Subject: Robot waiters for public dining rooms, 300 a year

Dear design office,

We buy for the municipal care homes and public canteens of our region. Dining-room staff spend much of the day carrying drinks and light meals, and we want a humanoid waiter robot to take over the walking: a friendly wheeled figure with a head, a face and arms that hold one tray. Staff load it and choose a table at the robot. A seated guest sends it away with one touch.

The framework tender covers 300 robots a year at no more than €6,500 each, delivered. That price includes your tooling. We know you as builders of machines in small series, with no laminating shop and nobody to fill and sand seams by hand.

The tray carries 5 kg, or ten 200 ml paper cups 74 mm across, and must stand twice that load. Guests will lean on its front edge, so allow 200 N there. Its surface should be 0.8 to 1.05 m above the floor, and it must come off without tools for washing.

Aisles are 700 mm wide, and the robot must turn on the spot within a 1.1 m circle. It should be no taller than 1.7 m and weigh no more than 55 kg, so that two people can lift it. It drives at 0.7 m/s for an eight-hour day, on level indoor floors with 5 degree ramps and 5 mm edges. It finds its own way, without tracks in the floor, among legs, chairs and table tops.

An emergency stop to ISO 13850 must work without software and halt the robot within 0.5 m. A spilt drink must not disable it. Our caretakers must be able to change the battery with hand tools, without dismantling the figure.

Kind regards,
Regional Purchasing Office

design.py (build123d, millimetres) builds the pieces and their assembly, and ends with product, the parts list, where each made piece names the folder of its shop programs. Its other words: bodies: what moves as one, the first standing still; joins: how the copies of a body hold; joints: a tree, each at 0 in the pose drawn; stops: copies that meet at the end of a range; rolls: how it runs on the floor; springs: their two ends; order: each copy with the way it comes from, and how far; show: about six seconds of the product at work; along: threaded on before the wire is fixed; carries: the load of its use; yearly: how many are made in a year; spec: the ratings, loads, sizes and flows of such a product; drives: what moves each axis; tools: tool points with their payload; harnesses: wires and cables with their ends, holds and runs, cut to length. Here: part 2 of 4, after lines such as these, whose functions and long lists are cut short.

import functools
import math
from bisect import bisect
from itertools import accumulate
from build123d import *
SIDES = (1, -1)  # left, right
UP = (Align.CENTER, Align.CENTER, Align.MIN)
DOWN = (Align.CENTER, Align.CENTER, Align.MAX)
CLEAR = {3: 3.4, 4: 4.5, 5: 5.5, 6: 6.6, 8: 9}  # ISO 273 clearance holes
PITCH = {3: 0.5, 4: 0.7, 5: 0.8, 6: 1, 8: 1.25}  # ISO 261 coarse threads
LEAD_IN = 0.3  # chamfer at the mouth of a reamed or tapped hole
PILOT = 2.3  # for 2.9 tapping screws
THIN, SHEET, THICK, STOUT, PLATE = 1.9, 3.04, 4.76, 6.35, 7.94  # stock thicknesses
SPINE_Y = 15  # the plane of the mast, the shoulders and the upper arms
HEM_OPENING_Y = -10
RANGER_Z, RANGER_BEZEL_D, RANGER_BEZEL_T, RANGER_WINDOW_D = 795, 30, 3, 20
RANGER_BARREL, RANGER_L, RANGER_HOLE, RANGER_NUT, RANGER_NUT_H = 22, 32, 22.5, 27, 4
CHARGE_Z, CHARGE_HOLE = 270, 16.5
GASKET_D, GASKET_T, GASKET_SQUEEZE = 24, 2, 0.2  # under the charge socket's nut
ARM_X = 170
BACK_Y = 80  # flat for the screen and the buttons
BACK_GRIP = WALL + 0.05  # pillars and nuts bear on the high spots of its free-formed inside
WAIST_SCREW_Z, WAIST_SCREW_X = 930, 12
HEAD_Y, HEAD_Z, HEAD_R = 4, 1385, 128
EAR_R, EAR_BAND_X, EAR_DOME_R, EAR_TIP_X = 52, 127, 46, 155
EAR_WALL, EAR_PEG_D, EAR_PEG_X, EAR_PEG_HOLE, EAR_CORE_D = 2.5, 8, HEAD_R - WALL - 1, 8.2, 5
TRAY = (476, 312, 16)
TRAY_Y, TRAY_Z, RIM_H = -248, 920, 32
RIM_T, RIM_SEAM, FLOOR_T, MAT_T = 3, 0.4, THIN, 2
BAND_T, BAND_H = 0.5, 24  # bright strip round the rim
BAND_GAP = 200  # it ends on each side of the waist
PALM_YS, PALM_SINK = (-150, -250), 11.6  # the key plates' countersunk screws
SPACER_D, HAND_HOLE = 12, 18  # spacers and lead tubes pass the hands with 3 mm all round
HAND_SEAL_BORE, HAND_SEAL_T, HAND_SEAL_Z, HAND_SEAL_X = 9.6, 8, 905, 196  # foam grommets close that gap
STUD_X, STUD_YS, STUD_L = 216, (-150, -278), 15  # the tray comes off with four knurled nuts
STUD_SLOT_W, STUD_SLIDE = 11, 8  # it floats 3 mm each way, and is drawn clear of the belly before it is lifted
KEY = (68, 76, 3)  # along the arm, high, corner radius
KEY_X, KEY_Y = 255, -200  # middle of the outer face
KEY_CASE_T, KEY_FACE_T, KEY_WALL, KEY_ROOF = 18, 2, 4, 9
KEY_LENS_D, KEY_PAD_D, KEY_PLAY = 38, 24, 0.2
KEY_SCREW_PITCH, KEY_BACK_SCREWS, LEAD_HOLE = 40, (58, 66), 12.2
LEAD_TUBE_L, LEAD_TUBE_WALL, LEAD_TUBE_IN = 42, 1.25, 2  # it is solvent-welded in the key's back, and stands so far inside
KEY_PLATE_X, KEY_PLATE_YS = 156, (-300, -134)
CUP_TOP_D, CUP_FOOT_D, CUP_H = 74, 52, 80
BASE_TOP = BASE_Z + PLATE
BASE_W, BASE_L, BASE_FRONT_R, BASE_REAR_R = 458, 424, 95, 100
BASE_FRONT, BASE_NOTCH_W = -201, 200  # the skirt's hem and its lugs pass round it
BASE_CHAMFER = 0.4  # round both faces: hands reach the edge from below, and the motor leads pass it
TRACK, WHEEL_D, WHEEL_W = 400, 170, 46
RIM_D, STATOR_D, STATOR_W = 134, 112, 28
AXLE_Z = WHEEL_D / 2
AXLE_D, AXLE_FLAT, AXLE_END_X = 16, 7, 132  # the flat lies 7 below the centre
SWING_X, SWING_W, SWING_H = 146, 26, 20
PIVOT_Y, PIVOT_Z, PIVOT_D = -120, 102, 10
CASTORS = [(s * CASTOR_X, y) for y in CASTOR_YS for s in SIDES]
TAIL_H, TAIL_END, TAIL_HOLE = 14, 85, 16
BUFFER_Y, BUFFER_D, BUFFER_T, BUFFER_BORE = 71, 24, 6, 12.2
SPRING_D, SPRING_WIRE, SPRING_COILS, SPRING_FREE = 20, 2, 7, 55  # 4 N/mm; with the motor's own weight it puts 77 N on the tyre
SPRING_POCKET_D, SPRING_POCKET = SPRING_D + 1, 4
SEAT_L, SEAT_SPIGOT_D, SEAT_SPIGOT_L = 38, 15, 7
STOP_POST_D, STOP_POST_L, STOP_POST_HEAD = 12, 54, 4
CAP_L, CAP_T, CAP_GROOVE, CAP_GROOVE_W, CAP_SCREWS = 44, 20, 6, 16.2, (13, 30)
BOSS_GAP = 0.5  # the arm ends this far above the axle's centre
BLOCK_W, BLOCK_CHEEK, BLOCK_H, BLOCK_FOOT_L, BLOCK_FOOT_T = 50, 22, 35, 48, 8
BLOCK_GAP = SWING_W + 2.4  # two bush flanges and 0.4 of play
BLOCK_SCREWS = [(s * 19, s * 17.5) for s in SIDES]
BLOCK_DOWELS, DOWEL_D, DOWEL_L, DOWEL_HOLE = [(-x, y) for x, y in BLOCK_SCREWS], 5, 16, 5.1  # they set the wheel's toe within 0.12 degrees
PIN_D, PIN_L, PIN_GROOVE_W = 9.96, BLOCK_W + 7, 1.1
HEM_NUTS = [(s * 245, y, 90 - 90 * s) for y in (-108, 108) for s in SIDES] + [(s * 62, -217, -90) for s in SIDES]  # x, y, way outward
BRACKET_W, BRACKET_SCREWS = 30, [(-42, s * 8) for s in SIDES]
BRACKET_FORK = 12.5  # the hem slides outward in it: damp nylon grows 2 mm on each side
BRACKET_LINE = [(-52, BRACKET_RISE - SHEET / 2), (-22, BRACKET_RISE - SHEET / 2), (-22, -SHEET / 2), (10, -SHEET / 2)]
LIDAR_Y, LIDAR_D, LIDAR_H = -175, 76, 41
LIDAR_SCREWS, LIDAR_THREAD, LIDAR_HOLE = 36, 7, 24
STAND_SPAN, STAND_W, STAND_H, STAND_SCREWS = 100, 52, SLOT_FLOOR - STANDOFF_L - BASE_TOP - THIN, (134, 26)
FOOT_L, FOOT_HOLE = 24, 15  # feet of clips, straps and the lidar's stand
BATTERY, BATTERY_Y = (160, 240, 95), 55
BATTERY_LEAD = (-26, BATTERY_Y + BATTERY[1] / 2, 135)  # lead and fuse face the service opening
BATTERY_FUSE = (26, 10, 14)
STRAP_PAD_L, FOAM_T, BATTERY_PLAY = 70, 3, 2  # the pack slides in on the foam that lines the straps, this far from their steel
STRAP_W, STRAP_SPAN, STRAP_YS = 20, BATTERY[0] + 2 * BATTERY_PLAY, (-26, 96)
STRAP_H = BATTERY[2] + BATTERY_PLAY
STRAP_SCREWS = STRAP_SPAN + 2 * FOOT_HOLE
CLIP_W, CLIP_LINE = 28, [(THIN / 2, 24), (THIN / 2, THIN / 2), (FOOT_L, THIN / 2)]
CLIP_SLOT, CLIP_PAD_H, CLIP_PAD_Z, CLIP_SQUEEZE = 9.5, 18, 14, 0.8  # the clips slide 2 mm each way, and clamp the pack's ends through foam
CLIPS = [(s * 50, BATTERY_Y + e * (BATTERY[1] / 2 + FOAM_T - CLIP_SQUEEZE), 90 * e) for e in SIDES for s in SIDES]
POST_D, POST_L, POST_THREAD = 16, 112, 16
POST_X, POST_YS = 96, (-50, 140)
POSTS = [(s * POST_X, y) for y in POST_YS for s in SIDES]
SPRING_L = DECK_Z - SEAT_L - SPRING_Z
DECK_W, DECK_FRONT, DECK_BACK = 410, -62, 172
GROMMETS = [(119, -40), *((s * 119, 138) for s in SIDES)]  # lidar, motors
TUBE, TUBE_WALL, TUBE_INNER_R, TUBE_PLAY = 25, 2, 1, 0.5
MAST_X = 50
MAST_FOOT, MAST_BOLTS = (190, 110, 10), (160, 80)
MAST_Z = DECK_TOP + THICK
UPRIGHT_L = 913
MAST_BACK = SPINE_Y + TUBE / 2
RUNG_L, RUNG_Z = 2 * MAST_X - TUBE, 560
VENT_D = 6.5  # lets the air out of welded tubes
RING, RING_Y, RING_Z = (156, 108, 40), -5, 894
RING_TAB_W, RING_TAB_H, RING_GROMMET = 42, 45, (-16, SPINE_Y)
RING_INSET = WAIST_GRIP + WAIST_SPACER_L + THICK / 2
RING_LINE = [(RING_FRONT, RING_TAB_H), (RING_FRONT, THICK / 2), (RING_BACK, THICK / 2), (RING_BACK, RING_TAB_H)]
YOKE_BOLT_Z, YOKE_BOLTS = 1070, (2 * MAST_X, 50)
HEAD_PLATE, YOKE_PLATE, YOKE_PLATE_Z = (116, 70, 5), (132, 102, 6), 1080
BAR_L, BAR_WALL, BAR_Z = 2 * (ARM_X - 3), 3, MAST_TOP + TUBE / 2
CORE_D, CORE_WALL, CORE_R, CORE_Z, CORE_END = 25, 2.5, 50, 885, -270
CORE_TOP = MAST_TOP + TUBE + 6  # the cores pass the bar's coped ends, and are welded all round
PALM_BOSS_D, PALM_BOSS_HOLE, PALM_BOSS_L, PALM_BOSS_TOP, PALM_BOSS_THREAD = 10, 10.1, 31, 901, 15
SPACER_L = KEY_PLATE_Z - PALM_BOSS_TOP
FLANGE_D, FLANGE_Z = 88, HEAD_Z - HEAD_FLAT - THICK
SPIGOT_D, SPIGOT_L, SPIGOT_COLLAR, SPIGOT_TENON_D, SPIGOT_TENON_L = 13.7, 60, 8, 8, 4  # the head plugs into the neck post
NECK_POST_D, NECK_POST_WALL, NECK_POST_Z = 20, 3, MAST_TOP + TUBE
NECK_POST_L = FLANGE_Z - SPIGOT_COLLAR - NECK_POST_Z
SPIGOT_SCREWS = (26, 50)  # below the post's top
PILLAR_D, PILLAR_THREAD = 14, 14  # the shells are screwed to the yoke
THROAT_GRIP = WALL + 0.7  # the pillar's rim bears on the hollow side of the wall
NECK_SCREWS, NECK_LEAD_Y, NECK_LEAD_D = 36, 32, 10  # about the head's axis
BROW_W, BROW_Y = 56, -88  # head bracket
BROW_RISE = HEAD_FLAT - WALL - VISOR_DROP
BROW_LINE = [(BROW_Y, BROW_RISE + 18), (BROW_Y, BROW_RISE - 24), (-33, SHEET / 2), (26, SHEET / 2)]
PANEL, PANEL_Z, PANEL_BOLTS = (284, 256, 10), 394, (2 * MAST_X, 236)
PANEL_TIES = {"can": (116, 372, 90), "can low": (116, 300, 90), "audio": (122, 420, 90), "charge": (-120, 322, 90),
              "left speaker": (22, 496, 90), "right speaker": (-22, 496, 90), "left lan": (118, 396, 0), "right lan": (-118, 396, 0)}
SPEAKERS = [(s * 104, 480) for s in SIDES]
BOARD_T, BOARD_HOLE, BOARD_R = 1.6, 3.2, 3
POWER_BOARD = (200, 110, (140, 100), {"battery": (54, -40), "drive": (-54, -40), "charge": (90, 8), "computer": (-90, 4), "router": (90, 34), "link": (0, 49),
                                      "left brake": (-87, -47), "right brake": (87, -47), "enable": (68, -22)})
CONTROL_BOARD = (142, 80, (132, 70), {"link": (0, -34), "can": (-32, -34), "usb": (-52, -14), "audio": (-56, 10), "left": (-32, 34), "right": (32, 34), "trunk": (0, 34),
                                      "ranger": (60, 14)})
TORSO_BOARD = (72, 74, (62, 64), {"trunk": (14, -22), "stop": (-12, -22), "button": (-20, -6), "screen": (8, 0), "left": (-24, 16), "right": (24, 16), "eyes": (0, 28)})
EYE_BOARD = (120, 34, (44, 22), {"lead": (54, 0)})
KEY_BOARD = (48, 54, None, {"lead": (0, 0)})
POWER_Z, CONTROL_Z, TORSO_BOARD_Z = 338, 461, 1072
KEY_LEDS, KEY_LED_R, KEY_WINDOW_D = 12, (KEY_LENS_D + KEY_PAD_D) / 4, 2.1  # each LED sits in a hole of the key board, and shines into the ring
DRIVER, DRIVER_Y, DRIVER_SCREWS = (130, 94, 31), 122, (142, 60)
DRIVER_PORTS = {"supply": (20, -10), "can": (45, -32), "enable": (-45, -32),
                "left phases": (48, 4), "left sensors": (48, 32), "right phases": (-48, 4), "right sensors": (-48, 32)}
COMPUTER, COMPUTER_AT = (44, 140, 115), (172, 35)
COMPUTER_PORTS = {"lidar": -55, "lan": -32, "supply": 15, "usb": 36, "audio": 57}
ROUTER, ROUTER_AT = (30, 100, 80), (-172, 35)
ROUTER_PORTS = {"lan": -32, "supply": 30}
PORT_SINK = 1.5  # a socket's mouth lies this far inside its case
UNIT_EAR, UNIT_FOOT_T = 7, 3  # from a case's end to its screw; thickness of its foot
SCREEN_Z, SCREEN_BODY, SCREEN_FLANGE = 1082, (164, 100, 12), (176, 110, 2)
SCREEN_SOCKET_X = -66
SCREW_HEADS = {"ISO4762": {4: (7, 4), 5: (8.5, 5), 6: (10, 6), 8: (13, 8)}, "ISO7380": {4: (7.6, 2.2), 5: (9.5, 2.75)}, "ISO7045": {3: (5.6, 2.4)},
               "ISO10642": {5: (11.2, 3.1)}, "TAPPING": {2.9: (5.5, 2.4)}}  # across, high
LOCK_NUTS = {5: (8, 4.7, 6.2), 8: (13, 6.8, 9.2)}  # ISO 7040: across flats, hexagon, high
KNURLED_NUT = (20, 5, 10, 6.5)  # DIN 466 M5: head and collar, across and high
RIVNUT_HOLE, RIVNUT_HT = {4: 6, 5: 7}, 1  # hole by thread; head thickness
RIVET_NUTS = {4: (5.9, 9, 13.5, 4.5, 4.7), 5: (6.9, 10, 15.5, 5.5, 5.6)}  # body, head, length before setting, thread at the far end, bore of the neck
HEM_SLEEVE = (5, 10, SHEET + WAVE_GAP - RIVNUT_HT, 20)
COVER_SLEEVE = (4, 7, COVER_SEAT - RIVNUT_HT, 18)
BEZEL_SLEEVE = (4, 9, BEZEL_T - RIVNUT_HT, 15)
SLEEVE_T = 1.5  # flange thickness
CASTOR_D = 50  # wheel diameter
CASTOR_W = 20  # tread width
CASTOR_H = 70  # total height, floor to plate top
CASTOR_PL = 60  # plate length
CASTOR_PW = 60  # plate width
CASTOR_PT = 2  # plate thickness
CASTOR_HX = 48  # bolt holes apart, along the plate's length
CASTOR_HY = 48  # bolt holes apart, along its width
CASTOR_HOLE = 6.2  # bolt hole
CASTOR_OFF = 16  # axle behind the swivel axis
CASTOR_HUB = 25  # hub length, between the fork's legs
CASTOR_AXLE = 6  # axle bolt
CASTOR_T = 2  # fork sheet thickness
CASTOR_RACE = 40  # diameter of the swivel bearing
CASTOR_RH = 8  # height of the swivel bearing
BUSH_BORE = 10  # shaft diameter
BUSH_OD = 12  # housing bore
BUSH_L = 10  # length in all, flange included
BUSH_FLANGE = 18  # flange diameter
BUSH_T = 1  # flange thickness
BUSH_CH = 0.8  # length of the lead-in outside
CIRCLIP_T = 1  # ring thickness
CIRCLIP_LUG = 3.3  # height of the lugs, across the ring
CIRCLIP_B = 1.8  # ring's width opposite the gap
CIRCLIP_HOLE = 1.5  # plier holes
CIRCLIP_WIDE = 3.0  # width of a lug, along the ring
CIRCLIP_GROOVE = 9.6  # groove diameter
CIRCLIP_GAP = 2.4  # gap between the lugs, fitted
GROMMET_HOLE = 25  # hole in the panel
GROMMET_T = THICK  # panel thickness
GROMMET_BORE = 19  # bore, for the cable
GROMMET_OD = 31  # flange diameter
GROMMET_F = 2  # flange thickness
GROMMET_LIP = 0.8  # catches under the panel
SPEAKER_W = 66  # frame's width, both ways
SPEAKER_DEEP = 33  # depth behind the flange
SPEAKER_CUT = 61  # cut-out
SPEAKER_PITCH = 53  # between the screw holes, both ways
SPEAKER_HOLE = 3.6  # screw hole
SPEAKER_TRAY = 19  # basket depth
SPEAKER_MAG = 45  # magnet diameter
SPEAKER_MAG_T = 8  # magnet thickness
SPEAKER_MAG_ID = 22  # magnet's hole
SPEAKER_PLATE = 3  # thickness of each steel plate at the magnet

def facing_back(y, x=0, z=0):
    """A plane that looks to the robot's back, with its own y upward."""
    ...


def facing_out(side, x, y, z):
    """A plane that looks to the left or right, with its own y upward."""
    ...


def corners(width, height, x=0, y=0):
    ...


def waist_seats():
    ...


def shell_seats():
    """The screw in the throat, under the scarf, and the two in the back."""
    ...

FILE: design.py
def make_ear_cap():
    """Its axis is z, and the head's centre its origin."""
    inner, peg = EAR_R - EAR_WALL, EAR_PEG_D / 2

    def on_head(r):
        return r, math.sqrt(HEAD_R**2 - r**2)

    with BuildPart() as cap:
        with BuildSketch(Plane.XZ) as section:
            with BuildLine():
                Polyline((EAR_DOME_R - EAR_WALL, EAR_BAND_X - EAR_WALL), (inner - 0.4, EAR_BAND_X - EAR_WALL), on_head(inner), on_head(EAR_R),
                         (EAR_R - 0.2, EAR_BAND_X - 2), (EAR_R - 2, EAR_BAND_X), (EAR_DOME_R, EAR_BAND_X))
                TangentArc((0, EAR_TIP_X), (EAR_DOME_R, EAR_BAND_X), tangent=(1, 0))
                Polyline((0, EAR_TIP_X), (0, EAR_PEG_X), (peg - 0.5, EAR_PEG_X), (peg, EAR_PEG_X + 0.5), (peg + 0.3, EAR_TIP_X - EAR_WALL - 0.2))
                TangentArc((peg + 0.3, EAR_TIP_X - EAR_WALL - 0.2), (EAR_DOME_R - EAR_WALL, EAR_BAND_X - EAR_WALL), tangent=(1, -0.09))
            make_face()
            fillet([section.vertices().sort_by_distance(corner)[0] for corner in ((EAR_DOME_R, EAR_BAND_X), (inner, EAR_BAND_X - EAR_WALL))], 0.8)
        revolve(axis=Axis.Z)
        with Locations((0, 0, EAR_PEG_X)):
            Cone(EAR_CORE_D / 2, EAR_CORE_D / 2 - 0.3, EAR_TIP_X - EAR_WALL - EAR_PEG_X, align=UP, mode=Mode.SUBTRACT)
    return cap.part


# ---------------------------------------------------------------- Tray and wrist keys


def tray_inside(gap=0):
    width, depth, radius = TRAY
    return width - 2 * (RIM_T + gap), depth - 2 * (RIM_T + gap), radius - RIM_T - gap


def tray_studs():
    return [(s * STUD_X, y) for s in SIDES for y in STUD_YS]


def make_tray_floor():
    with BuildPart() as floor:
        with BuildSketch():
            RectangleRounded(*tray_inside())
            with Locations(*[(x, y - TRAY_Y) for x, y in tray_studs()]):  # flush clinch studs close these holes
                Circle(5 / 2, mode=Mode.SUBTRACT)
        extrude(amount=FLOOR_T)
    return floor.part


def make_tray_rim():
    with BuildPart() as rim:
        with BuildSketch():
            RectangleRounded(*TRAY)
            RectangleRounded(*tray_inside(), mode=Mode.SUBTRACT)
            with Locations((0, TRAY[1] / 2)):  # root gap of the butt weld
                Rectangle(RIM_SEAM, 4 * RIM_T, mode=Mode.SUBTRACT)
        extrude(amount=RIM_H)
    return rim.part


def make_tray_band():
    width, depth, radius = TRAY
    with BuildPart() as band:
        with BuildSketch():
            RectangleRounded(width + 2 * BAND_T, depth + 2 * BAND_T, radius + BAND_T)
            RectangleRounded(*TRAY, mode=Mode.SUBTRACT)
            with Locations((0, depth / 2)):
                Rectangle(BAND_GAP, 4 * BAND_T, mode=Mode.SUBTRACT)
        extrude(amount=BAND_H)
    return band.part


def make_tray_mat():
    with BuildPart() as mat:
        with BuildSketch():
            RectangleRounded(*tray_inside(0.5))
        extrude(amount=MAT_T)
    return mat.part


def make_tray_spacer():
    with BuildPart() as spacer:
        Cylinder(SPACER_D / 2, SPACER_L, align=UP)
        chamfer(spacer.edges().sort_by(Axis.Z)[-1], 0.5)
        Hole(CLEAR[5] / 2)
    return spacer.part


def make_hand_seal():
    with BuildPart() as seal:
        Cylinder(HAND_HOLE / 2, HAND_SEAL_T, align=UP)
        Hole(HAND_SEAL_BORE / 2)
    return seal.part


def make_lead_tube():
    """Shields the key's lead from the key's back to the inside of the forearm."""
    with BuildPart() as tube:
        Cylinder(SPACER_D / 2, LEAD_TUBE_L, align=UP)
        Hole(SPACER_D / 2 - LEAD_TUBE_WALL)
    return tube.part


def key_screws():
    return [(KEY_X - KEY_FACE_T - KEY_CASE_T / 2, KEY_Y + s * KEY_SCREW_PITCH / 2) for s in SIDES]


def key_plate(side):
    """Stays on the hand, and carries the tray and the key."""
    front, back = KEY_PLATE_YS
    step_x, step_y = STUD_X + 16, KEY_Y + KEY[0] / 2
    with BuildPart() as plate:
        with BuildSketch(Plane((-ARM_X, 0, 0))) as outline:
            Polygon((KEY_PLATE_X, front), (KEY_X, front), (KEY_X, step_y), (step_x, step_y), (step_x, back), (KEY_PLATE_X, back), align=None)
            fillet(outline.vertices(), 3)
            with Locations(*[(STUD_X, y - STUD_SLIDE / 2) for y in STUD_YS]):
                SlotCenterToCenter(STUD_SLIDE, STUD_SLOT_W, rotation=90, mode=Mode.SUBTRACT)
            with Locations(*key_screws()):
                Circle(CLEAR[3] / 2, mode=Mode.SUBTRACT)
        extrude(amount=THICK)
        with Locations(*[(0, y, THICK) for y in PALM_YS]):
            CounterSinkHole(CLEAR[5] / 2, PALM_SINK / 2, counter_sink_angle=90)
        if side < 0:
            mirror(about=Plane.YZ, mode=Mode.REPLACE)
    return plate.part


def make_key_plate():
    return key_plate(1)


def make_right_key_plate():
    return key_plate(-1)


def make_key_case():
    """A frame; its outer face lies at z = 0 and its top toward +y."""
    width, height, _ = KEY
    with BuildPart() as case:
        with BuildSketch():
            RectangleRounded(*KEY)
            RectangleRounded(width - 2 * KEY_WALL, height - 2 * KEY_ROOF, 4, mode=Mode.SUBTRACT)
            with GridLocations(*KEY_BACK_SCREWS, 2, 2):
                Circle(PILOT / 2, mode=Mode.SUBTRACT)
        extrude(amount=-KEY_CASE_T)
        with Locations(*[facing_back(height / 2, s * KEY_SCREW_PITCH / 2, -KEY_CASE_T / 2) for s in SIDES]):
            Hole(PILOT / 2, KEY_ROOF + 1)
    return case.part


def make_key_face():
    with BuildPart() as face:
        with BuildSketch():
            RectangleRounded(*KEY)
            Circle(KEY_LENS_D / 2 + KEY_PLAY, mode=Mode.SUBTRACT)
        extrude(amount=KEY_FACE_T)
    return face.part


def make_key_ring():
    """The lit ring round the touch pad."""
    with BuildPart() as ring:
        Cylinder(KEY_LENS_D / 2, KEY_FACE_T, align=UP)
        Hole(KEY_PAD_D / 2 + KEY_PLAY)
    return ring.part


def make_key_pad():
    with BuildPart() as pad:
        Cylinder(KEY_PAD_D / 2, KEY_FACE_T, align=UP)
    return pad.part


def make_key_back():
    with BuildPart() as back:
        with BuildSketch():
            RectangleRounded(*KEY)
            Circle(LEAD_HOLE / 2, mode=Mode.SUBTRACT)
            with GridLocations(*KEY_BACK_SCREWS, 2, 2):
                Circle(CLEAR[3] / 2, mode=Mode.SUBTRACT)
        extrude(amount=KEY_FACE_T)
    return back.part


def make_cup():
    top, foot = CUP_TOP_D / 2, CUP_FOOT_D / 2
    with BuildPart() as cup:
        with BuildSketch(Plane.XZ):
            Polygon((0, 5), (foot - 0.4, 5), (foot - 1, 0), (foot, 0), (top - 2, CUP_H - 2.5), (top, CUP_H - 2.5), (top, CUP_H), (top - 2.4, CUP_H), (foot, 5.6), (0, 5.6), align=None)
        revolve(axis=Axis.Z)
    return cup.part


# ---------------------------------------------------------------- Chassis


def folded(line, thickness, width):
    """A strip along y whose middle follows the line in x and z; the inner radius of its bends is its thickness."""
    with BuildPart() as strip:
        with BuildSketch(Plane.XZ):
            with BuildLine():
                FilletPolyline(*line, radius=1.5 * thickness)
            trace(line_width=thickness)
        extrude(amount=width / 2, both=True)
    return strip.part


def hat_line(span, height):
    """The middle of a hat section with that room inside."""
    x, end = (span + THIN) / 2, span / 2 + FOOT_L + THIN
    return [(-end, THIN / 2), (-x, THIN / 2), (-x, height + THIN / 2), (x, height + THIN / 2), (x, THIN / 2), (end, THIN / 2)]


def turned(places, spots):
    """Where the spots of a piece lie when it stands at each of the places (x, y, angle)."""
    return [(round(x + v.X, 3), round(y + v.Y, 3)) for x, y, angle in places for v in (Vector(*spot).rotate(Axis.Z, angle) for spot in spots)]


CASTOR_BOLTS = [spot for at in CASTORS for spot in corners(CASTOR_HX, CASTOR_HY, *at)]
BLOCK_BOLTS, DOWELS = (turned([(s * SWING_X, PIVOT_Y, 0) for s in SIDES], spots) for spots in (BLOCK_SCREWS, BLOCK_DOWELS))
BRACKET_BOLTS = turned(HEM_NUTS, BRACKET_SCREWS)
FOOT_BOLTS = [*corners(*STAND_SCREWS, 0, LIDAR_Y), *turned(CLIPS, [(FOOT_HOLE, 0)]), *((s * STRAP_SCREWS / 2, y) for y in STRAP_YS for s in SIDES)]
STOP_POSTS, SPRINGS = ([(s * SWING_X, y) for s in SIDES] for y in (BUFFER_Y, 0))
UNIT_BOLTS = [*corners(*DRIVER_SCREWS, 0, DRIVER_Y), *((x, y + s * (size[1] / 2 + UNIT_EAR)) for size, (x, y) in ((COMPUTER, COMPUTER_AT), (ROUTER, ROUTER_AT)) for s in SIDES)]


def make_base_plate():
    """Steel: its weight keeps the loaded robot on all six wheels when it brakes."""
    with BuildPart() as plate:
        with BuildSketch() as outline:
            with Locations((0, HEM_OPENING_Y)):
                Rectangle(BASE_W, BASE_L)
            fillet(outline.vertices().group_by(Axis.Y)[0], BASE_FRONT_R)
            fillet(outline.vertices().group_by(Axis.Y)[-1], BASE_REAR_R)
            with Locations((0, BASE_FRONT)):
                Rectangle(BASE_NOTCH_W, 100, align=(Align.CENTER, Align.MAX), mode=Mode.SUBTRACT)
            with GridLocations(BASE_W, 0, 2, 1):
                Rectangle(BASE_W - TRACK + WHEEL_W + 10, WHEEL_D + 10, mode=Mode.SUBTRACT)  # wheels
                Rectangle(BASE_W - 2 * SWING_X + SWING_W + 10, CAP_L + 20, mode=Mode.SUBTRACT)  # axle clamps
                with Locations((0, 10)):
                    Rectangle(BASE_W - 2 * POST_X - 8, CAP_L, mode=Mode.SUBTRACT)  # motor leads
            fillet(outline.vertices().filter_by(lambda v: abs(v.X) < BASE_NOTCH_W / 2 + 1 or abs(v.Y) <= WHEEL_D / 2 + 5.1), 5)
            for size, spots in ((6, CASTOR_BOLTS + BLOCK_BOLTS + STOP_POSTS), (5, BRACKET_BOLTS + FOOT_BOLTS), (DOWEL_D, DOWELS), (CLEAR[6], POSTS)):
                with Locations(*spots):
                    Circle(size / 2, mode=Mode.SUBTRACT)
        extrude(amount=PLATE)
        chamfer([edge for face in plate.faces().filter_by(Plane.XY) for edge in face.outer_wire().edges()], BASE_CHAMFER)
        chamfer(plate.edges().filter_by(GeomType.CIRCLE).filter_by(lambda e: e.radius < CLEAR[6] / 2 - 0.1), LEAD_IN)  # tapped and reamed holes
    return plate.part


def swing_arm_outline():
    """In y and z, about the pivot."""
    axle, seat, half, tail = -PIVOT_Y, AXLE_Z - PIVOT_Z, SWING_H / 2, TAIL_END - PIVOT_Y
    near, far, low = axle - CAP_L / 2, axle + CAP_L / 2, seat + BOSS_GAP
    with BuildSketch() as outline:
        with BuildLine():
            FilletPolyline((0, -half), (near - 12, -half), (near - 2, low), (far + 3, low), (far + 14, half - TAIL_H), (tail, half - TAIL_H), radius=8)
            Polyline((tail, half - TAIL_H), (tail, half), (0, half))
            ThreePointArc((0, half), (-half, 0), (0, -half))
        make_face()
        with Locations((axle, seat)):
            Circle(AXLE_D / 2, mode=Mode.SUBTRACT)
    return outline.sketch


def make_swing_arm():
    outline = swing_arm_outline()
    with BuildPart() as arm:
        with BuildSketch(Plane.YZ):
            add(outline)
            Circle(BUSH_OD / 2, mode=Mode.SUBTRACT)  # 12 H7 for the bushes
        extrude(amount=SWING_W / 2, both=True)
        chamfer(arm.edges().filter_by(GeomType.CIRCLE).filter_by(lambda e: abs(e.radius - BUSH_OD / 2) < 0.01), LEAD_IN)
        with Locations((0, -PIVOT_Y, SWING_H / 2)):
            Hole(SPRING_POCKET_D / 2, SPRING_POCKET)
        chamfer(arm.edges().filter_by(GeomType.CIRCLE).sort_by(Axis.Z)[-1], LEAD_IN)
        with Locations(*corners(*CAP_SCREWS, 0, -PIVOT_Y)):
            Hole(6 / 2)
        with Locations((0, BUFFER_Y - PIVOT_Y)):
            Hole(TAIL_HOLE / 2)
    return arm.part


def make_wheel_spring():
    with BuildPart() as spring:
        Cylinder(SPRING_D / 2, SPRING_L, align=UP)
        Hole(SPRING_D / 2 - SPRING_WIRE)
    return spring.part


def make_spring_seat():
    """Hangs under the deck; its spigot centres the spring."""
    with BuildPart() as seat:
        Cylinder(SPRING_D / 2, SEAT_L, align=UP)
        Cylinder(SEAT_SPIGOT_D / 2, SEAT_SPIGOT_L, align=DOWN)
        chamfer(seat.edges().sort_by(Axis.Z)[0], 0.5)
        Hole(CLEAR[5] / 2)
    return seat.part


def make_axle_cap():
    """The floor of its groove bears on the axle's flat."""
    with BuildPart() as cap:
        with BuildSketch():
            RectangleRounded(SWING_W, CAP_L, 2)
            with GridLocations(*CAP_SCREWS, 2, 2):
                Circle(CLEAR[6] / 2, mode=Mode.SUBTRACT)
        extrude(amount=CAP_T)
        with Locations((0, 0, CAP_T)):
            Box(SWING_W, CAP_GROOVE_W, CAP_GROOVE, align=DOWN, mode=Mode.SUBTRACT)
    return cap.part


def make_pivot_block():
    """A fork on a foot; the pin lies above its origin."""
    with BuildPart() as block:
        Box(BLOCK_W, BLOCK_FOOT_L, BLOCK_FOOT_T, align=UP)
        Box(BLOCK_W, BLOCK_CHEEK, BLOCK_H, align=UP)
        with Locations((0, 0, BLOCK_FOOT_T)):
            Box(BLOCK_GAP, BLOCK_CHEEK, BLOCK_H, align=UP, mode=Mode.SUBTRACT)
        with Locations(facing_out(1, 0, 0, PIVOT_Z - BASE_TOP)):
            Hole(PIVOT_D / 2)  # 10 H7
        mouths = block.edges().filter_by(GeomType.CIRCLE).sort_by(Axis.X)
        chamfer([mouths[0], mouths[-1]], LEAD_IN)
        with Locations(*BLOCK_SCREWS):
            Hole(CLEAR[6] / 2)
        with Locations(*BLOCK_DOWELS):
            Hole(DOWEL_HOLE / 2)
    return block.part


def make_pivot_pin():
    with BuildPart() as pin:
        Cylinder(PIN_D / 2, PIN_L)
        chamfer(pin.edges().filter_by(GeomType.CIRCLE), 0.5)
        with Locations(*[(0, 0, s * (BLOCK_W + PIN_GROOVE_W) / 2) for s in SIDES]):  # DIN 471 grooves
            Cylinder(PIN_D, PIN_GROOVE_W, mode=Mode.SUBTRACT)
            Cylinder(CIRCLIP_GROOVE / 2, PIN_GROOVE_W)
    return pin.part


def make_stop_post():
    """Stands in the swing arm's tail, and carries the upper buffer under its head."""
    with BuildPart() as post:
        Cylinder(BUFFER_D / 2, STOP_POST_HEAD, align=UP)
        Cylinder(STOP_POST_D / 2, STOP_POST_L, align=DOWN)
        chamfer(post.edges().sort_by(Axis.Z)[0], 0.5)
        Hole(CLEAR[6] / 2)
    return post.part


def make_buffer():
    with BuildPart() as buffer:
        Cylinder(BUFFER_D / 2, BUFFER_T, align=UP)
        Hole(BUFFER_BORE / 2)
    return buffer.part


def make_socket_gasket():
    with BuildPart() as gasket:
        Cylinder(GASKET_D / 2, GASKET_T, align=UP)
        Hole(CHARGE_HOLE / 2)
    return gasket.part


def make_skirt_bracket():
    strip = folded(BRACKET_LINE, SHEET, BRACKET_W)
    with BuildPart() as bracket:
        add(strip)
        with Locations(*BRACKET_SCREWS):
            Hole(CLEAR[5] / 2)
        with BuildSketch():
            SlotCenterPoint((BRACKET_FORK, 0), (0, 0), BRACKET_FORK)
        extrude(amount=-SHEET, mode=Mode.SUBTRACT)
    return bracket.part


def sleeve(screw, shoulder, length, flange):
    with BuildPart() as bush:
        Cylinder(shoulder / 2, length, align=UP)
        chamfer(bush.edges().sort_by(Axis.Z)[0], 0.2)
        with Locations((0, 0, length)):
            Cylinder(flange / 2, SLEEVE_T, align=UP)
        Hole(CLEAR[screw] / 2)
    return bush.part


def make_hem_sleeve():
    return sleeve(*HEM_SLEEVE)


def make_cover_sleeve():
    return sleeve(*COVER_SLEEVE)


def make_bezel_sleeve():
    return sleeve(*BEZEL_SLEEVE)


def make_lidar_stand():
    hat = folded(hat_line(STAND_SPAN, STAND_H), THIN, STAND_W)
    with BuildPart() as stand:
        add(hat)
        Hole(LIDAR_HOLE / 2)
        with GridLocations(LIDAR_SCREWS, LIDAR_SCREWS, 2, 2):
            Hole(CLEAR[3] / 2)
        with GridLocations(*STAND_SCREWS, 2, 2):
            Hole(CLEAR[5] / 2)
    return stand.part


def make_battery_strap():
    hat = folded(hat_line(STRAP_SPAN, STRAP_H), THIN, STRAP_W)
    with BuildPart() as strap:
        add(hat)
        with GridLocations(STRAP_SCREWS, 0, 2, 1):
            Hole(CLEAR[5] / 2)
    return strap.part


def make_strap_pad():
    with BuildPart() as pad:
        Box(STRAP_PAD_L, STRAP_W, FOAM_T, align=UP)
    return pad.part


def make_clip_pad():
    with BuildPart() as pad:
        Box(CLIP_W, CLIP_PAD_H, FOAM_T, align=UP)
    return pad.part


def make_battery_clip():
    angle = folded(CLIP_LINE, THIN, CLIP_W)
    with BuildPart() as clip:
        add(angle)
        with BuildSketch():
            with Locations((FOOT_HOLE, 0)):
                SlotOverall(CLIP_SLOT, CLEAR[5])
        extrude(amount=THIN, mode=Mode.SUBTRACT)
    return clip.part


def make_deck_post():
    with BuildPart() as post:
        Cylinder(POST_D / 2, POST_L, align=UP)
        chamfer(post.edges().filter_by(GeomType.CIRCLE), 0.5)
        with Locations((0, 0, 0), (0, 0, POST_L)):
            Cylinder(6 / 2, 2 * POST_THREAD, mode=Mode.SUBTRACT)
    return post.part


def make_deck():
    with BuildPart() as deck:
        with BuildSketch() as outline:
            with Locations((0, DECK_FRONT)):
                Rectangle(DECK_W, DECK_BACK - DECK_FRONT, align=(Align.CENTER, Align.MIN))
            fillet(outline.vertices().group_by(Axis.Y)[-1], 70)
            fillet(outline.vertices().group_by(Axis.Y)[0], 10)
            for size, spots in ((CLEAR[6], POSTS), (CLEAR[8], corners(*MAST_BOLTS, 0, SPINE_Y)), (GROMMET_HOLE, GROMMETS), (4, UNIT_BOLTS), (5, SPRINGS)):
                with Locations(*spots):
                    Circle(size / 2, mode=Mode.SUBTRACT)
        extrude(amount=THICK)
    return deck.part


# ---------------------------------------------------------------- Mast and yoke


def square_tube(length, wall=TUBE_WALL):
    with BuildPart() as tube:
        with BuildSketch():
            RectangleRounded(TUBE, TUBE, TUBE_INNER_R + wall)
            RectangleRounded(TUBE - 2 * wall, TUBE - 2 * wall, TUBE_INNER_R, mode=Mode.SUBTRACT)
        extrude(amount=length)
    return tube.part


def make_mast_foot():
    with BuildPart() as foot:
        with BuildSketch():
            RectangleRounded(*MAST_FOOT)
            with GridLocations(*MAST_BOLTS, 2, 2):
                Circle(CLEAR[8] / 2, mode=Mode.SUBTRACT)
            with GridLocations(2 * MAST_X, 0, 2, 1):
                Circle(VENT_D / 2, mode=Mode.SUBTRACT)
        extrude(amount=THICK)
    return foot.part


def upright_holes():
    """Height above the foot, and diameter."""
    return [(z + s * pattern[1] / 2 - MAST_Z, CLEAR[size]) for z, pattern, size in ((PANEL_Z, PANEL_BOLTS, 5), (YOKE_BOLT_Z, YOKE_BOLTS, 6)) for s in SIDES]


def make_upright():
    tube = square_tube(UPRIGHT_L)
    with BuildPart() as upright:
        add(tube)
        for z, size in upright_holes():
            with Locations(facing_back(0, z=z)):
                Hole(size / 2)
    return upright.part


def make_rung():
    tube = square_tube(RUNG_L)
    with BuildPart() as rung:
        add(tube)
        with Locations(facing_back(0, z=RUNG_L / 2)):
            Hole(VENT_D / 2)
    return rung.part

def make_waist_ring():
    """Its x runs from the robot's front to its back; the two tabs take the waist screws."""
    tabs = folded(RING_LINE, THICK, RING_TAB_W)
    width, depth, radius = RING
    with BuildPart() as ring:
        with BuildSketch():
            with Locations((RING_Y, 0)):
                RectangleRounded(depth, width, radius)
        extrude(amount=THICK)
        add(tabs)
        with BuildSketch():
            with Locations(*[(SPINE_Y - TUBE_PLAY / 2, s * MAST_X) for s in SIDES]):  # it is located on the uprights' backs
                RectangleRounded(TUBE + TUBE_PLAY, TUBE + TUBE_PLAY, TUBE_INNER_R + TUBE_WALL)
            with Locations((RING_GROMMET[1], -RING_GROMMET[0])):
                Circle(GROMMET_HOLE / 2)
        extrude(amount=THICK, mode=Mode.SUBTRACT)
        with Locations(*[facing_out(1, seat.origin.Y, seat.origin.X, WAIST_SCREW_Z - RING_Z) for seat in waist_seats()]):
            Cylinder(5 / 2, 4 * RING_INSET, mode=Mode.SUBTRACT)
    return ring.part


def make_mast_head():
    """Ties the uprights and takes the yoke's bolts."""
    with BuildPart() as plate:
        with BuildSketch():
            RectangleRounded(*HEAD_PLATE)
            with GridLocations(*YOKE_BOLTS, 2, 2):
                Circle(6 / 2, mode=Mode.SUBTRACT)
        extrude(amount=STOUT)
    return plate.part


def make_shoulder_bar():
    tube = square_tube(BAR_L, BAR_WALL)
    with BuildPart() as bar:
        add(tube)
        with Locations(*[facing_out(1, 0, 0, BAR_L / 2 + s * ARM_X) for s in SIDES]):  # coped for the arm cores
            Hole(CORE_D / 2)
        with Locations(facing_out(-1, TUBE / 2, 0, BAR_L / 2)):  # it breathes through the neck post
            Hole(VENT_D / 2, 2 * BAR_WALL)
    return bar.part


def make_yoke_plate():
    with BuildPart() as plate:
        with BuildSketch():
            RectangleRounded(*YOKE_PLATE)
            with Locations(*corners(*YOKE_BOLTS, 0, YOKE_BOLT_Z - YOKE_PLATE_Z)):
                Circle(CLEAR[6] / 2, mode=Mode.SUBTRACT)
            with Locations(*corners(*TORSO_BOARD[2], 0, TORSO_BOARD_Z - YOKE_PLATE_Z)):
                Circle(3 / 2, mode=Mode.SUBTRACT)
        extrude(amount=THICK)
    return plate.part


def make_arm_core():
    """Hangs from its origin, just above the shoulder bar."""
    drop = CORE_Z - CORE_TOP
    with BuildPart() as core:
        with BuildLine(Plane.YZ):
            FilletPolyline((0, 0), (0, drop), (CORE_END - SPINE_Y, drop), radius=CORE_R)
        with BuildSketch():
            Circle(CORE_D / 2)
            Circle(CORE_D / 2 - CORE_WALL, mode=Mode.SUBTRACT)
        sweep()
        with Locations(*[(0, y - SPINE_Y, drop) for y in PALM_YS]):
            Hole(PALM_BOSS_HOLE / 2)
    return core.part


def make_palm_boss():
    with BuildPart() as boss:
        Cylinder(PALM_BOSS_D / 2, PALM_BOSS_L, align=DOWN)
        chamfer(boss.edges().sort_by(Axis.Z)[-1], 0.5)
        Hole(5 / 2, PALM_BOSS_THREAD)
    return boss.part


def pillar(length):
    with BuildPart() as bar:
        Cylinder(PILLAR_D / 2, length, align=DOWN)
        chamfer(bar.edges().sort_by(Axis.Z)[-1], 0.5)
        Hole(5 / 2, PILLAR_THREAD)
    return bar.part


def make_back_pillar():
    return pillar(BACK_Y - BACK_GRIP - MAST_BACK)


def make_throat_pillar():
    return pillar(SPINE_Y - NECK_POST_D / 2 - THROAT_GRIP - shell_seats()[0].origin.Y)


def make_neck_post():
    with BuildPart() as post:
        Cylinder(NECK_POST_D / 2, NECK_POST_L, align=UP)
        Hole(NECK_POST_D / 2 - NECK_POST_WALL)
        with Locations(*[facing_back(NECK_POST_D / 2, z=NECK_POST_L - drop) for drop in SPIGOT_SCREWS]):
            Hole(CLEAR[5] / 2, NECK_POST_D / 2)
    return post.part


def make_neck_spigot():
    """Its collar stands on the neck post; two screws draw it against the post's wall and set the head straight."""
    with BuildPart() as spigot:
        Cylinder(NECK_POST_D / 2, SPIGOT_COLLAR, align=UP)
        Cylinder(SPIGOT_TENON_D / 2, SPIGOT_COLLAR + SPIGOT_TENON_L, align=UP)
        Cylinder(SPIGOT_D / 2, SPIGOT_L, align=DOWN)
        ends = spigot.edges().sort_by(Axis.Z)
        chamfer([ends[0], ends[-1]], 0.5)
        with Locations(*[facing_back(0, z=-drop) for drop in SPIGOT_SCREWS]):
            Hole(5 / 2)
    return spigot.part


def make_neck_flange():
    with BuildPart() as flange:
        with BuildSketch():
            Circle(FLANGE_D / 2)
            with GridLocations(NECK_SCREWS, NECK_SCREWS, 2, 2):
                Circle(CLEAR[5] / 2, mode=Mode.SUBTRACT)
            with Locations((0, NECK_LEAD_Y)):
                Circle(NECK_LEAD_D / 2, mode=Mode.SUBTRACT)
            with Locations((0, SPINE_Y - HEAD_Y)):
                Circle((SPIGOT_TENON_D + 0.2) / 2, mode=Mode.SUBTRACT)
        extrude(amount=THICK)
    return flange.part


def make_head_bracket():
    """Clamps the head's floor and carries the eye board. Its x runs from front to back."""
    strip = folded(BROW_LINE, SHEET, BROW_W)
    with BuildPart() as bracket:
        add(strip)
        with GridLocations(NECK_SCREWS, NECK_SCREWS, 2, 2):
            Hole(5 / 2)
        with Locations(facing_out(1, BROW_Y, 0, BROW_RISE)):
            with GridLocations(*EYE_BOARD[2], 2, 2):
                Hole(3 / 2)
    return bracket.part


# ---------------------------------------------------------------- Panel and boards


def make_board_panel():
    with BuildPart() as panel:
        with BuildSketch():
            RectangleRounded(*PANEL)
            with GridLocations(*PANEL_BOLTS, 2, 2):
                Circle(CLEAR[5] / 2, mode=Mode.SUBTRACT)
            with Locations(*corners(*POWER_BOARD[2], 0, POWER_Z - PANEL_Z), *corners(*CONTROL_BOARD[2], 0, CONTROL_Z - PANEL_Z)):
                Circle(3 / 2, mode=Mode.SUBTRACT)
            with Locations(*[(x, z - PANEL_Z) for x, z in SPEAKERS]):
                Circle(SPEAKER_CUT / 2, mode=Mode.SUBTRACT)
                with GridLocations(SPEAKER_PITCH, SPEAKER_PITCH, 2, 2):
                    Circle(3 / 2, mode=Mode.SUBTRACT)
            with Locations(*[Location((-x, z - PANEL_Z), turn) for x, z, turn in PANEL_TIES.values()]):
                with GridLocations(0, 8, 1, 2):
                    SlotOverall(9, 4, mode=Mode.SUBTRACT)
        extrude(amount=SHEET)
    return panel.part


def make_tube_washer():
    """Leads a nut's force into the upright's side walls."""
    with BuildPart() as washer:
        with BuildSketch():
            Circle(TUBE / 2)
            Circle(CLEAR[5] / 2, mode=Mode.SUBTRACT)
        extrude(amount=SHEET)
    return washer.part


def bare_board(board):
    width, height, holes, _ = board
    with BuildPart() as blank:
        with BuildSketch():
            RectangleRounded(width, height, BOARD_R)
            if holes:
                with GridLocations(*holes, 2, 2):
                    Circle(BOARD_HOLE / 2, mode=Mode.SUBTRACT)
        extrude(amount=BOARD_T)
    return blank.part


def make_power_board():
    return bare_board(POWER_BOARD)


def make_control_board():
    return bare_board(CONTROL_BOARD)


def make_torso_board():
    return bare_board(TORSO_BOARD)


def make_eye_board():
    return bare_board(EYE_BOARD)


def make_key_board():
    blank = bare_board(KEY_BOARD)
    with BuildPart() as board:
        add(blank)
        with PolarLocations(KEY_LED_R, KEY_LEDS):
            Hole(KEY_WINDOW_D / 2)
    return board.part


# ---------------------------------------------------------------- Bought units


def make_hub_stator():
    """Axle and wound stator. The wheel's middle is the origin, +z points outward and +y up."""
    reach = TRACK / 2 - AXLE_END_X
    with BuildPart() as stator:
        Cylinder(AXLE_D / 2, reach, align=DOWN)
        chamfer(stator.edges().sort_by(Axis.Z)[0], 0.5)
        with Locations((0, -AXLE_FLAT, -reach)):
            Box(AXLE_D, AXLE_D, SWING_W + 2, align=(Align.CENTER, Align.MAX, Align.MIN), mode=Mode.SUBTRACT)
        Cylinder(AXLE_D / 2, WHEEL_W - 8)
        Cylinder(STATOR_D / 2, STATOR_W)
    return stator.part


def make_hub_rotor():
    """Rim, magnet ring and side covers with their bearings."""
    with BuildPart() as rotor:
        Cylinder(RIM_D / 2, WHEEL_W)
        chamfer(rotor.edges().filter_by(GeomType.CIRCLE), 1)
        Cylinder(STATOR_D / 2 + 0.5, STATOR_W + 4, mode=Mode.SUBTRACT)
        with Locations((0, 0, WHEEL_W / 2 - 3.95)):
            Cylinder(AXLE_D / 2 + 0.03, WHEEL_W, align=DOWN, mode=Mode.SUBTRACT)
    return rotor.part


def make_hub_tyre():
    with BuildPart() as tyre:
        Cylinder(WHEEL_D / 2, WHEEL_W - 2)
        fillet(tyre.edges().filter_by(GeomType.CIRCLE), 10)
        Hole(RIM_D / 2)
    return tyre.part


def make_battery():
    x, y, z = BATTERY_LEAD
    with BuildPart() as pack:
        Box(*BATTERY, align=UP)
        fillet(pack.edges(), 4)
        with Locations(facing_back(y - BATTERY_Y, x, z - BASE_TOP)):
            Hole(7, PORT_SINK)  # gland of the lead
            with Locations((2 * x, 0)):
                Box(*BATTERY_FUSE)
    return pack.part


def make_lidar():
    with BuildPart() as lidar:
        with BuildSketch(Plane.XZ) as half:
            Polygon((0, 0), (LIDAR_D / 2, 0), (LIDAR_D / 2, 14), (LIDAR_D / 2 - 4, 18), (LIDAR_D / 2 - 7, LIDAR_H), (0, LIDAR_H), align=None)
            fillet(half.vertices().group_by(Axis.Y)[-1].sort_by(Axis.X)[-1], 5)
        revolve(axis=Axis.Z)
        with GridLocations(LIDAR_SCREWS, LIDAR_SCREWS, 2, 2):
            Cylinder(3 / 2, LIDAR_THREAD, align=UP, mode=Mode.SUBTRACT)
        Box(9, 3.4, 8, align=UP, mode=Mode.SUBTRACT)  # USB-C socket
    return lidar.part


def make_ranger_body():
    with BuildPart() as body:
        Cylinder(RANGER_BEZEL_D / 2, RANGER_BEZEL_T, align=UP)
        fillet(body.edges().sort_by(Axis.Z)[-1], 2)
        Cylinder(RANGER_BARREL / 2, RANGER_L, align=DOWN)
        with Locations((0, 0, RANGER_BEZEL_T)):
            Hole(RANGER_WINDOW_D / 2, RANGER_BEZEL_T - 1)
    return body.part


def make_ranger_window():
    with BuildPart() as window:
        with Locations((0, 0, 1)):
            Cylinder(RANGER_WINDOW_D / 2, RANGER_BEZEL_T - 1.5, align=UP)
    return window.part


def make_ranger_nut():
    with BuildPart() as nut:
        with BuildSketch():
            RegularPolygon(RANGER_NUT / 2, 6, major_radius=False, rotation=30)
            Circle(RANGER_BARREL / 2, mode=Mode.SUBTRACT)
        extrude(amount=-RANGER_NUT_H)
    return nut.part


def make_motor_driver():
    width, length, height = DRIVER
    with BuildPart() as driver:
        Box(DRIVER_SCREWS[0] + 10, length, UNIT_FOOT_T, align=UP)
        Box(width, length, height, align=UP)
        with GridLocations(*DRIVER_SCREWS, 2, 2):
            Hole(CLEAR[4] / 2)
        with Locations(*[(x, y, height) for x, y in DRIVER_PORTS.values()]):
            Box(19, 16, PORT_SINK, align=DOWN, mode=Mode.SUBTRACT)
        with Locations((-14, 0, height)):
            with GridLocations(7, 0, 5, 1):
                Box(4, length, 8, align=DOWN, mode=Mode.SUBTRACT)  # cooling fins
    return driver.part


def upright_case(size, ports):
    """A case that stands on two ears, with its sockets on top. The forked front ear slides out from under its screw."""
    width, length, height = size
    with BuildPart() as case:
        Box(*size, align=UP)
        fillet(case.edges().filter_by(Axis.Z), 3)
        Box(width - 8, length + 4 * UNIT_EAR, UNIT_FOOT_T, align=UP)
        with GridLocations(0, length + 2 * UNIT_EAR, 1, 2):
            Hole(CLEAR[4] / 2)
        with Locations((0, -length / 2 - UNIT_EAR)):
            Box(CLEAR[4], UNIT_EAR, UNIT_FOOT_T, align=(Align.CENTER, Align.MAX, Align.MIN), mode=Mode.SUBTRACT)
        with Locations(*[(0, y, height) for y in ports.values()]):
            Box(18, 16, PORT_SINK, align=DOWN, mode=Mode.SUBTRACT)
    return case.part


def make_computer():
    case = upright_case(COMPUTER, COMPUTER_PORTS)
    with BuildPart() as computer:
        add(case)
        with GridLocations(COMPUTER[0], 10, 2, 13):
            Box(8, 6, COMPUTER[2], align=UP, mode=Mode.SUBTRACT)  # cooling fins
    return computer.part


def make_router():
    return upright_case(ROUTER, ROUTER_PORTS)


def make_screen():
    with BuildPart() as screen:
        with BuildSketch():
            RectangleRounded(*SCREEN_FLANGE[:2], 4)
        extrude(amount=SCREEN_FLANGE[2])
        with BuildSketch():
            RectangleRounded(*SCREEN_BODY[:2], 4)
        extrude(amount=-SCREEN_BODY[2])
        with Locations((-SCREEN_SOCKET_X, 0, -SCREEN_BODY[2])):
            Box(10.4, 5, 5, align=UP, mode=Mode.SUBTRACT)  # JST PH socket
    return screen.part


# ---------------------------------------------------------------- Fasteners


def make_screw(standard, d, length):
    across, high = SCREW_HEADS[standard][d]
    sunk = standard == "ISO10642"
    with BuildPart() as screw:
        if sunk:
            Cone(d / 2, across / 2, high, align=DOWN)
        else:
            Cylinder(across / 2, high, align=UP)
        if standard in ("ISO7380", "ISO7045", "TAPPING"):
            fillet(screw.edges().sort_by(Axis.Z)[-1], (0.85 if standard == "ISO7380" else 0.5) * high)
        Cylinder(d / 2, length, align=DOWN)
        chamfer(screw.edges().sort_by(Axis.Z)[0], 0.1 * d)
        with BuildSketch(Plane.XY.offset(0 if sunk else high)):
            if standard in ("ISO7045", "TAPPING"):
                Rectangle(0.9 * d, 0.2 * d)
                Rectangle(0.2 * d, 0.9 * d)
            else:
                RegularPolygon((0.4 if standard == "ISO4762" else 0.3) * d, 6, major_radius=False)
        extrude(amount=-0.55 * high, mode=Mode.SUBTRACT)
    return screw.part


def make_washer(across, thick, hole):
    with BuildPart() as washer:
        Cylinder(across / 2, thick, align=UP)
        Hole(hole / 2)
    return washer.part


def make_dowel():
    with BuildPart() as dowel:
        Cylinder(DOWEL_D / 2, DOWEL_L, align=UP)
        chamfer(dowel.edges().filter_by(GeomType.CIRCLE), 0.5)
    return dowel.part


def make_tray_stud():
    with BuildPart() as stud:
        Cylinder(5 / 2, STUD_L, align=UP)
        chamfer(stud.edges().sort_by(Axis.Z)[-1], 0.6)
    return stud.part


def make_tray_nut():
    head_d, head_h, collar_d, collar_h = KNURLED_NUT
    with BuildPart() as nut:
        Cylinder(collar_d / 2, collar_h, align=UP)
        with Locations((0, 0, collar_h)):
            Cylinder(head_d / 2, head_h, align=UP)
        Hole(5 / 2)
    return nut.part


def make_lock_nut(d):
    across, body, high = LOCK_NUTS[d]
    with BuildPart() as nut:
        with BuildSketch():
            RegularPolygon(across / 2, 6, major_radius=False)
        extrude(amount=body)
        Cylinder(0.47 * across, high, align=UP)
        Hole(d / 2)
    return nut.part


# ---------------------------------------------------------------- Catalogue parts


def make_rivet_nut(d):
    body, head, length, threaded, neck = RIVET_NUTS[d]
    with BuildPart() as nut:
        Cylinder(head / 2, RIVNUT_HT, align=UP)
        Cylinder(body / 2, length - RIVNUT_HT, align=DOWN)
        chamfer(nut.faces().sort_by(Axis.Z)[0].edges(), 0.4)
        with Locations((0, 0, (RIVNUT_HT - length) / 2 - 0.3)):
            with PolarLocations(body / 2, 24):  # straight knurl
                Box(0.3, 0.06 * body, length - RIVNUT_HT - 0.6, mode=Mode.SUBTRACT)
        Cylinder(d / 2, 3 * length, mode=Mode.SUBTRACT)
        with Locations((0, 0, RIVNUT_HT - length + threaded)):  # the neck that folds
            Cylinder(neck / 2, length, align=UP, mode=Mode.SUBTRACT)
    return nut.part


def make_castor_plate():
    with BuildPart() as plate:
        with Locations((0, 0, -CASTOR_PT / 2)):
            Box(CASTOR_PL, CASTOR_PW, CASTOR_PT)
        fillet(plate.edges().filter_by(Axis.Z), 2.5 * CASTOR_PT)
        with GridLocations(CASTOR_HX, CASTOR_HY, 2, 2):
            Hole(CASTOR_HOLE / 2)
        with Locations((0, 0, -CASTOR_PT)):  # upper ball race
            Cone(0.36 * CASTOR_RACE, 0.46 * CASTOR_RACE, 0.45 * CASTOR_RH, rotation=(180, 0, 0), align=UP)
        floor = CASTOR_PT + CASTOR_RH + CASTOR_T
        Cylinder(CASTOR_AXLE / 2 + 1, floor + 0.2, align=DOWN)  # king pin, riveted under the fork
        with Locations((0, 0, -floor - 0.2)):
            Cone(0.8 * CASTOR_AXLE + 1, 0.6 * CASTOR_AXLE, 0.3 * CASTOR_AXLE, rotation=(180, 0, 0), align=UP)
        Cylinder(0.8 * CASTOR_AXLE, CASTOR_PT, mode=Mode.SUBTRACT)  # the pin's head lies sunk in the plate
    return plate.part


def make_castor_fork():
    top, axle = -CASTOR_PT - CASTOR_RH, CASTOR_D / 2 - CASTOR_H
    with BuildPart() as fork:
        with BuildSketch(Plane.YZ):  # bent sheet: a crown and two legs
            with Locations((0, top - CASTOR_H)):
                RectangleRounded(CASTOR_HUB + 2 * CASTOR_T, 2 * CASTOR_H, 2.5 * CASTOR_T)
                RectangleRounded(CASTOR_HUB, 2 * CASTOR_H - 2 * CASTOR_T, 1.5 * CASTOR_T, mode=Mode.SUBTRACT)
        extrude(amount=2 * CASTOR_D, both=True)
        with BuildSketch(Plane.XZ):  # outline from the side
            with Locations((-CASTOR_OFF, axle)):
                Circle(1.3 * CASTOR_AXLE)
            with Locations((0, top - CASTOR_RH / 2)):
                Rectangle(CASTOR_RACE, CASTOR_RH)
            make_hull()
        extrude(amount=CASTOR_D, both=True, mode=Mode.INTERSECT)
        with Locations((0, 0, top)):  # lower ball race
            Cone(CASTOR_RACE / 2, 0.46 * CASTOR_RACE, 0.5 * CASTOR_RH, align=UP)
        with Locations((0, 0, top)):
            Cylinder(CASTOR_AXLE / 2 + 1.1, 3 * CASTOR_RH, mode=Mode.SUBTRACT)
        with Locations(Location((-CASTOR_OFF, 0, axle), (90, 0, 0))):
            Cylinder(CASTOR_AXLE / 2, CASTOR_HUB + 2 * CASTOR_T + 1.6 * CASTOR_AXLE)
        for side in (-1, 1):  # bolt head and nut
            with BuildSketch(Plane((-CASTOR_OFF, side * (CASTOR_HUB / 2 + CASTOR_T), axle), (1, 0, 0), (0, side, 0))):
                RegularPolygon(0.8 * CASTOR_AXLE, 6, major_radius=False)
            extrude(amount=0.65 * CASTOR_AXLE)
    return fork.part


def make_castor_wheel():
    with BuildPart() as wheel:
        with Locations(Location((-CASTOR_OFF, 0, CASTOR_D / 2 - CASTOR_H), (90, 0, 0))):
            Cylinder(CASTOR_D / 2, CASTOR_W)
        fillet(wheel.edges().filter_by(GeomType.CIRCLE), 0.16 * CASTOR_W)
        for side in (-1, 1):
            with Locations(Location((-CASTOR_OFF, side * CASTOR_W / 2, CASTOR_D / 2 - CASTOR_H), (90, 0, 0))):
                Cylinder(0.38 * CASTOR_D, 0.06 * CASTOR_W, mode=Mode.SUBTRACT)  # the rim lies in from the tread
                Cylinder(0.33 * CASTOR_D, 0.6 * CASTOR_W, mode=Mode.SUBTRACT)
        with Locations(Location((-CASTOR_OFF, 0, CASTOR_D / 2 - CASTOR_H), (90, 0, 0))):
            Cylinder(0.9 * CASTOR_AXLE + 2, CASTOR_HUB - 0.4)
            Cylinder(CASTOR_AXLE / 2 + 0.1, 2 * CASTOR_HUB, mode=Mode.SUBTRACT)
    return wheel.part


def make_bush():
    with BuildPart() as bush:
        with Locations((0, 0, BUSH_T - BUSH_L)):
            Cylinder(BUSH_OD / 2, BUSH_L, align=UP)
        chamfer(bush.edges().filter_by(GeomType.CIRCLE).sort_by(Axis.Z)[0], BUSH_CH, BUSH_CH * math.tan(math.radians(30)), reference=bush.faces().filter_by(GeomType.CYLINDER)[0])
        Cylinder(BUSH_FLANGE / 2, BUSH_T, align=UP)
        Cylinder(BUSH_BORE / 2, 3 * BUSH_L, mode=Mode.SUBTRACT)
        rims = bush.edges().filter_by(GeomType.CIRCLE)
        chamfer(rims.group_by(Axis.Z)[-1].sort_by(SortBy.RADIUS)[0], 0.3 * BUSH_T)
        fillet(rims.group_by(Axis.Z)[-1].sort_by(SortBy.RADIUS)[-1], 0.2 * BUSH_T)
    return bush.part


def make_circlip():
    inner = CIRCLIP_GROOVE / 2  # it sits on the groove's floor
    across = CIRCLIP_GAP / 2 + CIRCLIP_WIDE / 2  # from the middle to a plier hole
    with BuildPart() as ring:
        with BuildSketch() as flat:
            with Locations((0, 0.2 * CIRCLIP_B)):
                Circle(inner + 0.8 * CIRCLIP_B)  # off centre: the ring thins towards its lugs
            with Locations((-across, -0.6 * inner), (across, -0.6 * inner)):
                Rectangle(CIRCLIP_WIDE, inner + CIRCLIP_LUG, align=(Align.CENTER, Align.MAX))
            Circle(inner + CIRCLIP_LUG, mode=Mode.INTERSECT)
            Circle(inner, mode=Mode.SUBTRACT)
            Rectangle(CIRCLIP_GAP, inner + 2 * CIRCLIP_LUG, align=(Align.CENTER, Align.MAX), mode=Mode.SUBTRACT)
            fillet(flat.vertices(), 0.15 * CIRCLIP_B)
            down = math.sqrt((inner + CIRCLIP_LUG - CIRCLIP_HOLE) ** 2 - across**2)
            with Locations((-across, -down), (across, -down)):
                Circle(CIRCLIP_HOLE / 2, mode=Mode.SUBTRACT)  # for the pliers
        extrude(amount=CIRCLIP_T)
    return ring.part


def make_grommet():
    with BuildPart() as grommet:
        Cylinder(GROMMET_OD / 2, GROMMET_F, align=UP)
        fillet(grommet.edges(), 0.4 * GROMMET_F)
        Cylinder(GROMMET_HOLE / 2, GROMMET_T, align=DOWN)  # the groove that the panel sits in
        with Locations((0, 0, -GROMMET_T)):  # the lip leads it in
            Cone(GROMMET_HOLE / 2 - GROMMET_LIP, GROMMET_HOLE / 2 + GROMMET_LIP, 2 * GROMMET_F, align=DOWN)
        Hole(GROMMET_BORE / 2)
        rims = grommet.edges().filter_by(GeomType.CIRCLE).filter_by(lambda e: abs(e.radius - GROMMET_BORE / 2) < 0.01)
        fillet(rims, 0.4 * GROMMET_F)
    return grommet.part


def make_standoff(d, length, stud, across, depth):
    undercut = 1.5 * PITCH[d]
    with BuildPart() as standoff:
        Cylinder(0.59 * across, length, align=UP)
        chamfer(standoff.edges().filter_by(GeomType.CIRCLE), 0.08 * across)  # turned ends, which cut the hexagon's corners
        with BuildSketch():
            RegularPolygon(across / 2, 6, major_radius=False, rotation=30)
        extrude(amount=length, mode=Mode.INTERSECT)
        with Locations((0, 0, length)):
            Cylinder(d / 2, depth, align=DOWN, mode=Mode.SUBTRACT)  # female thread, at its major diameter
        Cylinder(d / 2 - 0.65 * PITCH[d], undercut, align=DOWN)
        with Locations((0, 0, -undercut)):
            Cylinder(d / 2, stud - undercut, align=DOWN)
        chamfer(standoff.edges().group_by(Axis.Z)[0], 0.6 * PITCH[d])
    return standoff.part


def make_speaker_frame():
    a, b = SPEAKER_CUT / 2 - 1.5, min(SPEAKER_MAG / 2 + 3, SPEAKER_CUT / 2 - 2)
    with BuildPart() as frame:
        with BuildSketch(Plane.XZ):  # 0.8 mm sheet, pressed to a bowl
            with BuildLine():
                Polyline((0, -SPEAKER_TRAY), (b, -SPEAKER_TRAY), (a + 0.9, 0), (a + 0.9, 0.8), (a, 0.8), (b - 0.9, -SPEAKER_TRAY + 0.8), (0, -SPEAKER_TRAY + 0.8), close=True)
            make_face()
        revolve(axis=Axis.Z)
        with PolarLocations((a + b) / 2, 4):
            with Locations((0, 0, -SPEAKER_TRAY * 0.48)):
                Box(12, SPEAKER_CUT * 0.42, SPEAKER_TRAY * 0.5, mode=Mode.SUBTRACT)  # windows behind the cone
        with BuildSketch():
            with BuildSketch(mode=Mode.PRIVATE) as rounds:
                Circle(SPEAKER_W / 2)
                with GridLocations(SPEAKER_PITCH, SPEAKER_PITCH, 2, 2):
                    Circle(SPEAKER_HOLE)
            make_hull(rounds.sketch.edges())
            Circle(a, mode=Mode.SUBTRACT)
            with GridLocations(SPEAKER_PITCH, SPEAKER_PITCH, 2, 2):
                Circle(SPEAKER_HOLE / 2, mode=Mode.SUBTRACT)
        extrude(amount=0.8)
        with Locations((0, 0, -SPEAKER_TRAY), (0, 0, -SPEAKER_TRAY - SPEAKER_PLATE - SPEAKER_MAG_T)):
            Cylinder(SPEAKER_MAG / 2 - 1, SPEAKER_PLATE, align=DOWN)
        with Locations((0, 0, -SPEAKER_TRAY)):
            Cylinder(SPEAKER_MAG_ID / 2 - 2, SPEAKER_DEEP - SPEAKER_TRAY, align=DOWN)  # the pole
    return frame.part


def make_speaker_magnet():
    with BuildPart() as magnet:
        with Locations((0, 0, -SPEAKER_TRAY - SPEAKER_PLATE)):
            Cylinder(SPEAKER_MAG / 2, SPEAKER_MAG_T, align=DOWN)
            Cylinder(SPEAKER_MAG_ID / 2, SPEAKER_MAG_T, align=DOWN, mode=Mode.SUBTRACT)
        chamfer(magnet.edges().filter_by(GeomType.CIRCLE), 0.5)
    return magnet.part


def make_speaker_cone():
    a, c, low, roll = SPEAKER_CUT / 2 - 1.5, SPEAKER_MAG_ID / 2 - 1.4, -SPEAKER_TRAY + 2.5, 0.08 * SPEAKER_W
    with BuildPart() as cone:
        with BuildSketch(Plane.XZ):  # edge, half-round roll, cone and dust cap: one curve drawn twice, 0.4 mm apart
            with BuildLine():
                for z in (0.8, 1.2):
                    Line((a + 1.5, z), (a - 0.5, z))
                    ThreePointArc((a - 0.5, z), (a - 0.5 - roll / 2, z + 0.35 * roll), (a - 0.5 - roll, z))
                    Line((a - 0.5 - roll, z), (c, low + z))
                    ThreePointArc((c, low + z), (c / 2, low + z + 0.26 * c), (0, low + z + 0.35 * c))
                Line((a + 1.5, 0.8), (a + 1.5, 1.2))
                Line((0, low + 0.35 * c + 0.8), (0, low + 0.35 * c + 1.2))
            make_face()
        revolve(axis=Axis.Z)
        with BuildSketch(Plane.XY.offset(0.8)):  # the card ring that holds the edge down
            Circle(SPEAKER_W / 2 - 0.5)
            Circle(a + 0.5, mode=Mode.SUBTRACT)
            with GridLocations(SPEAKER_PITCH, SPEAKER_PITCH, 2, 2):
                Circle(SPEAKER_HOLE, mode=Mode.SUBTRACT)
        extrude(amount=1.2)
    return cone.part
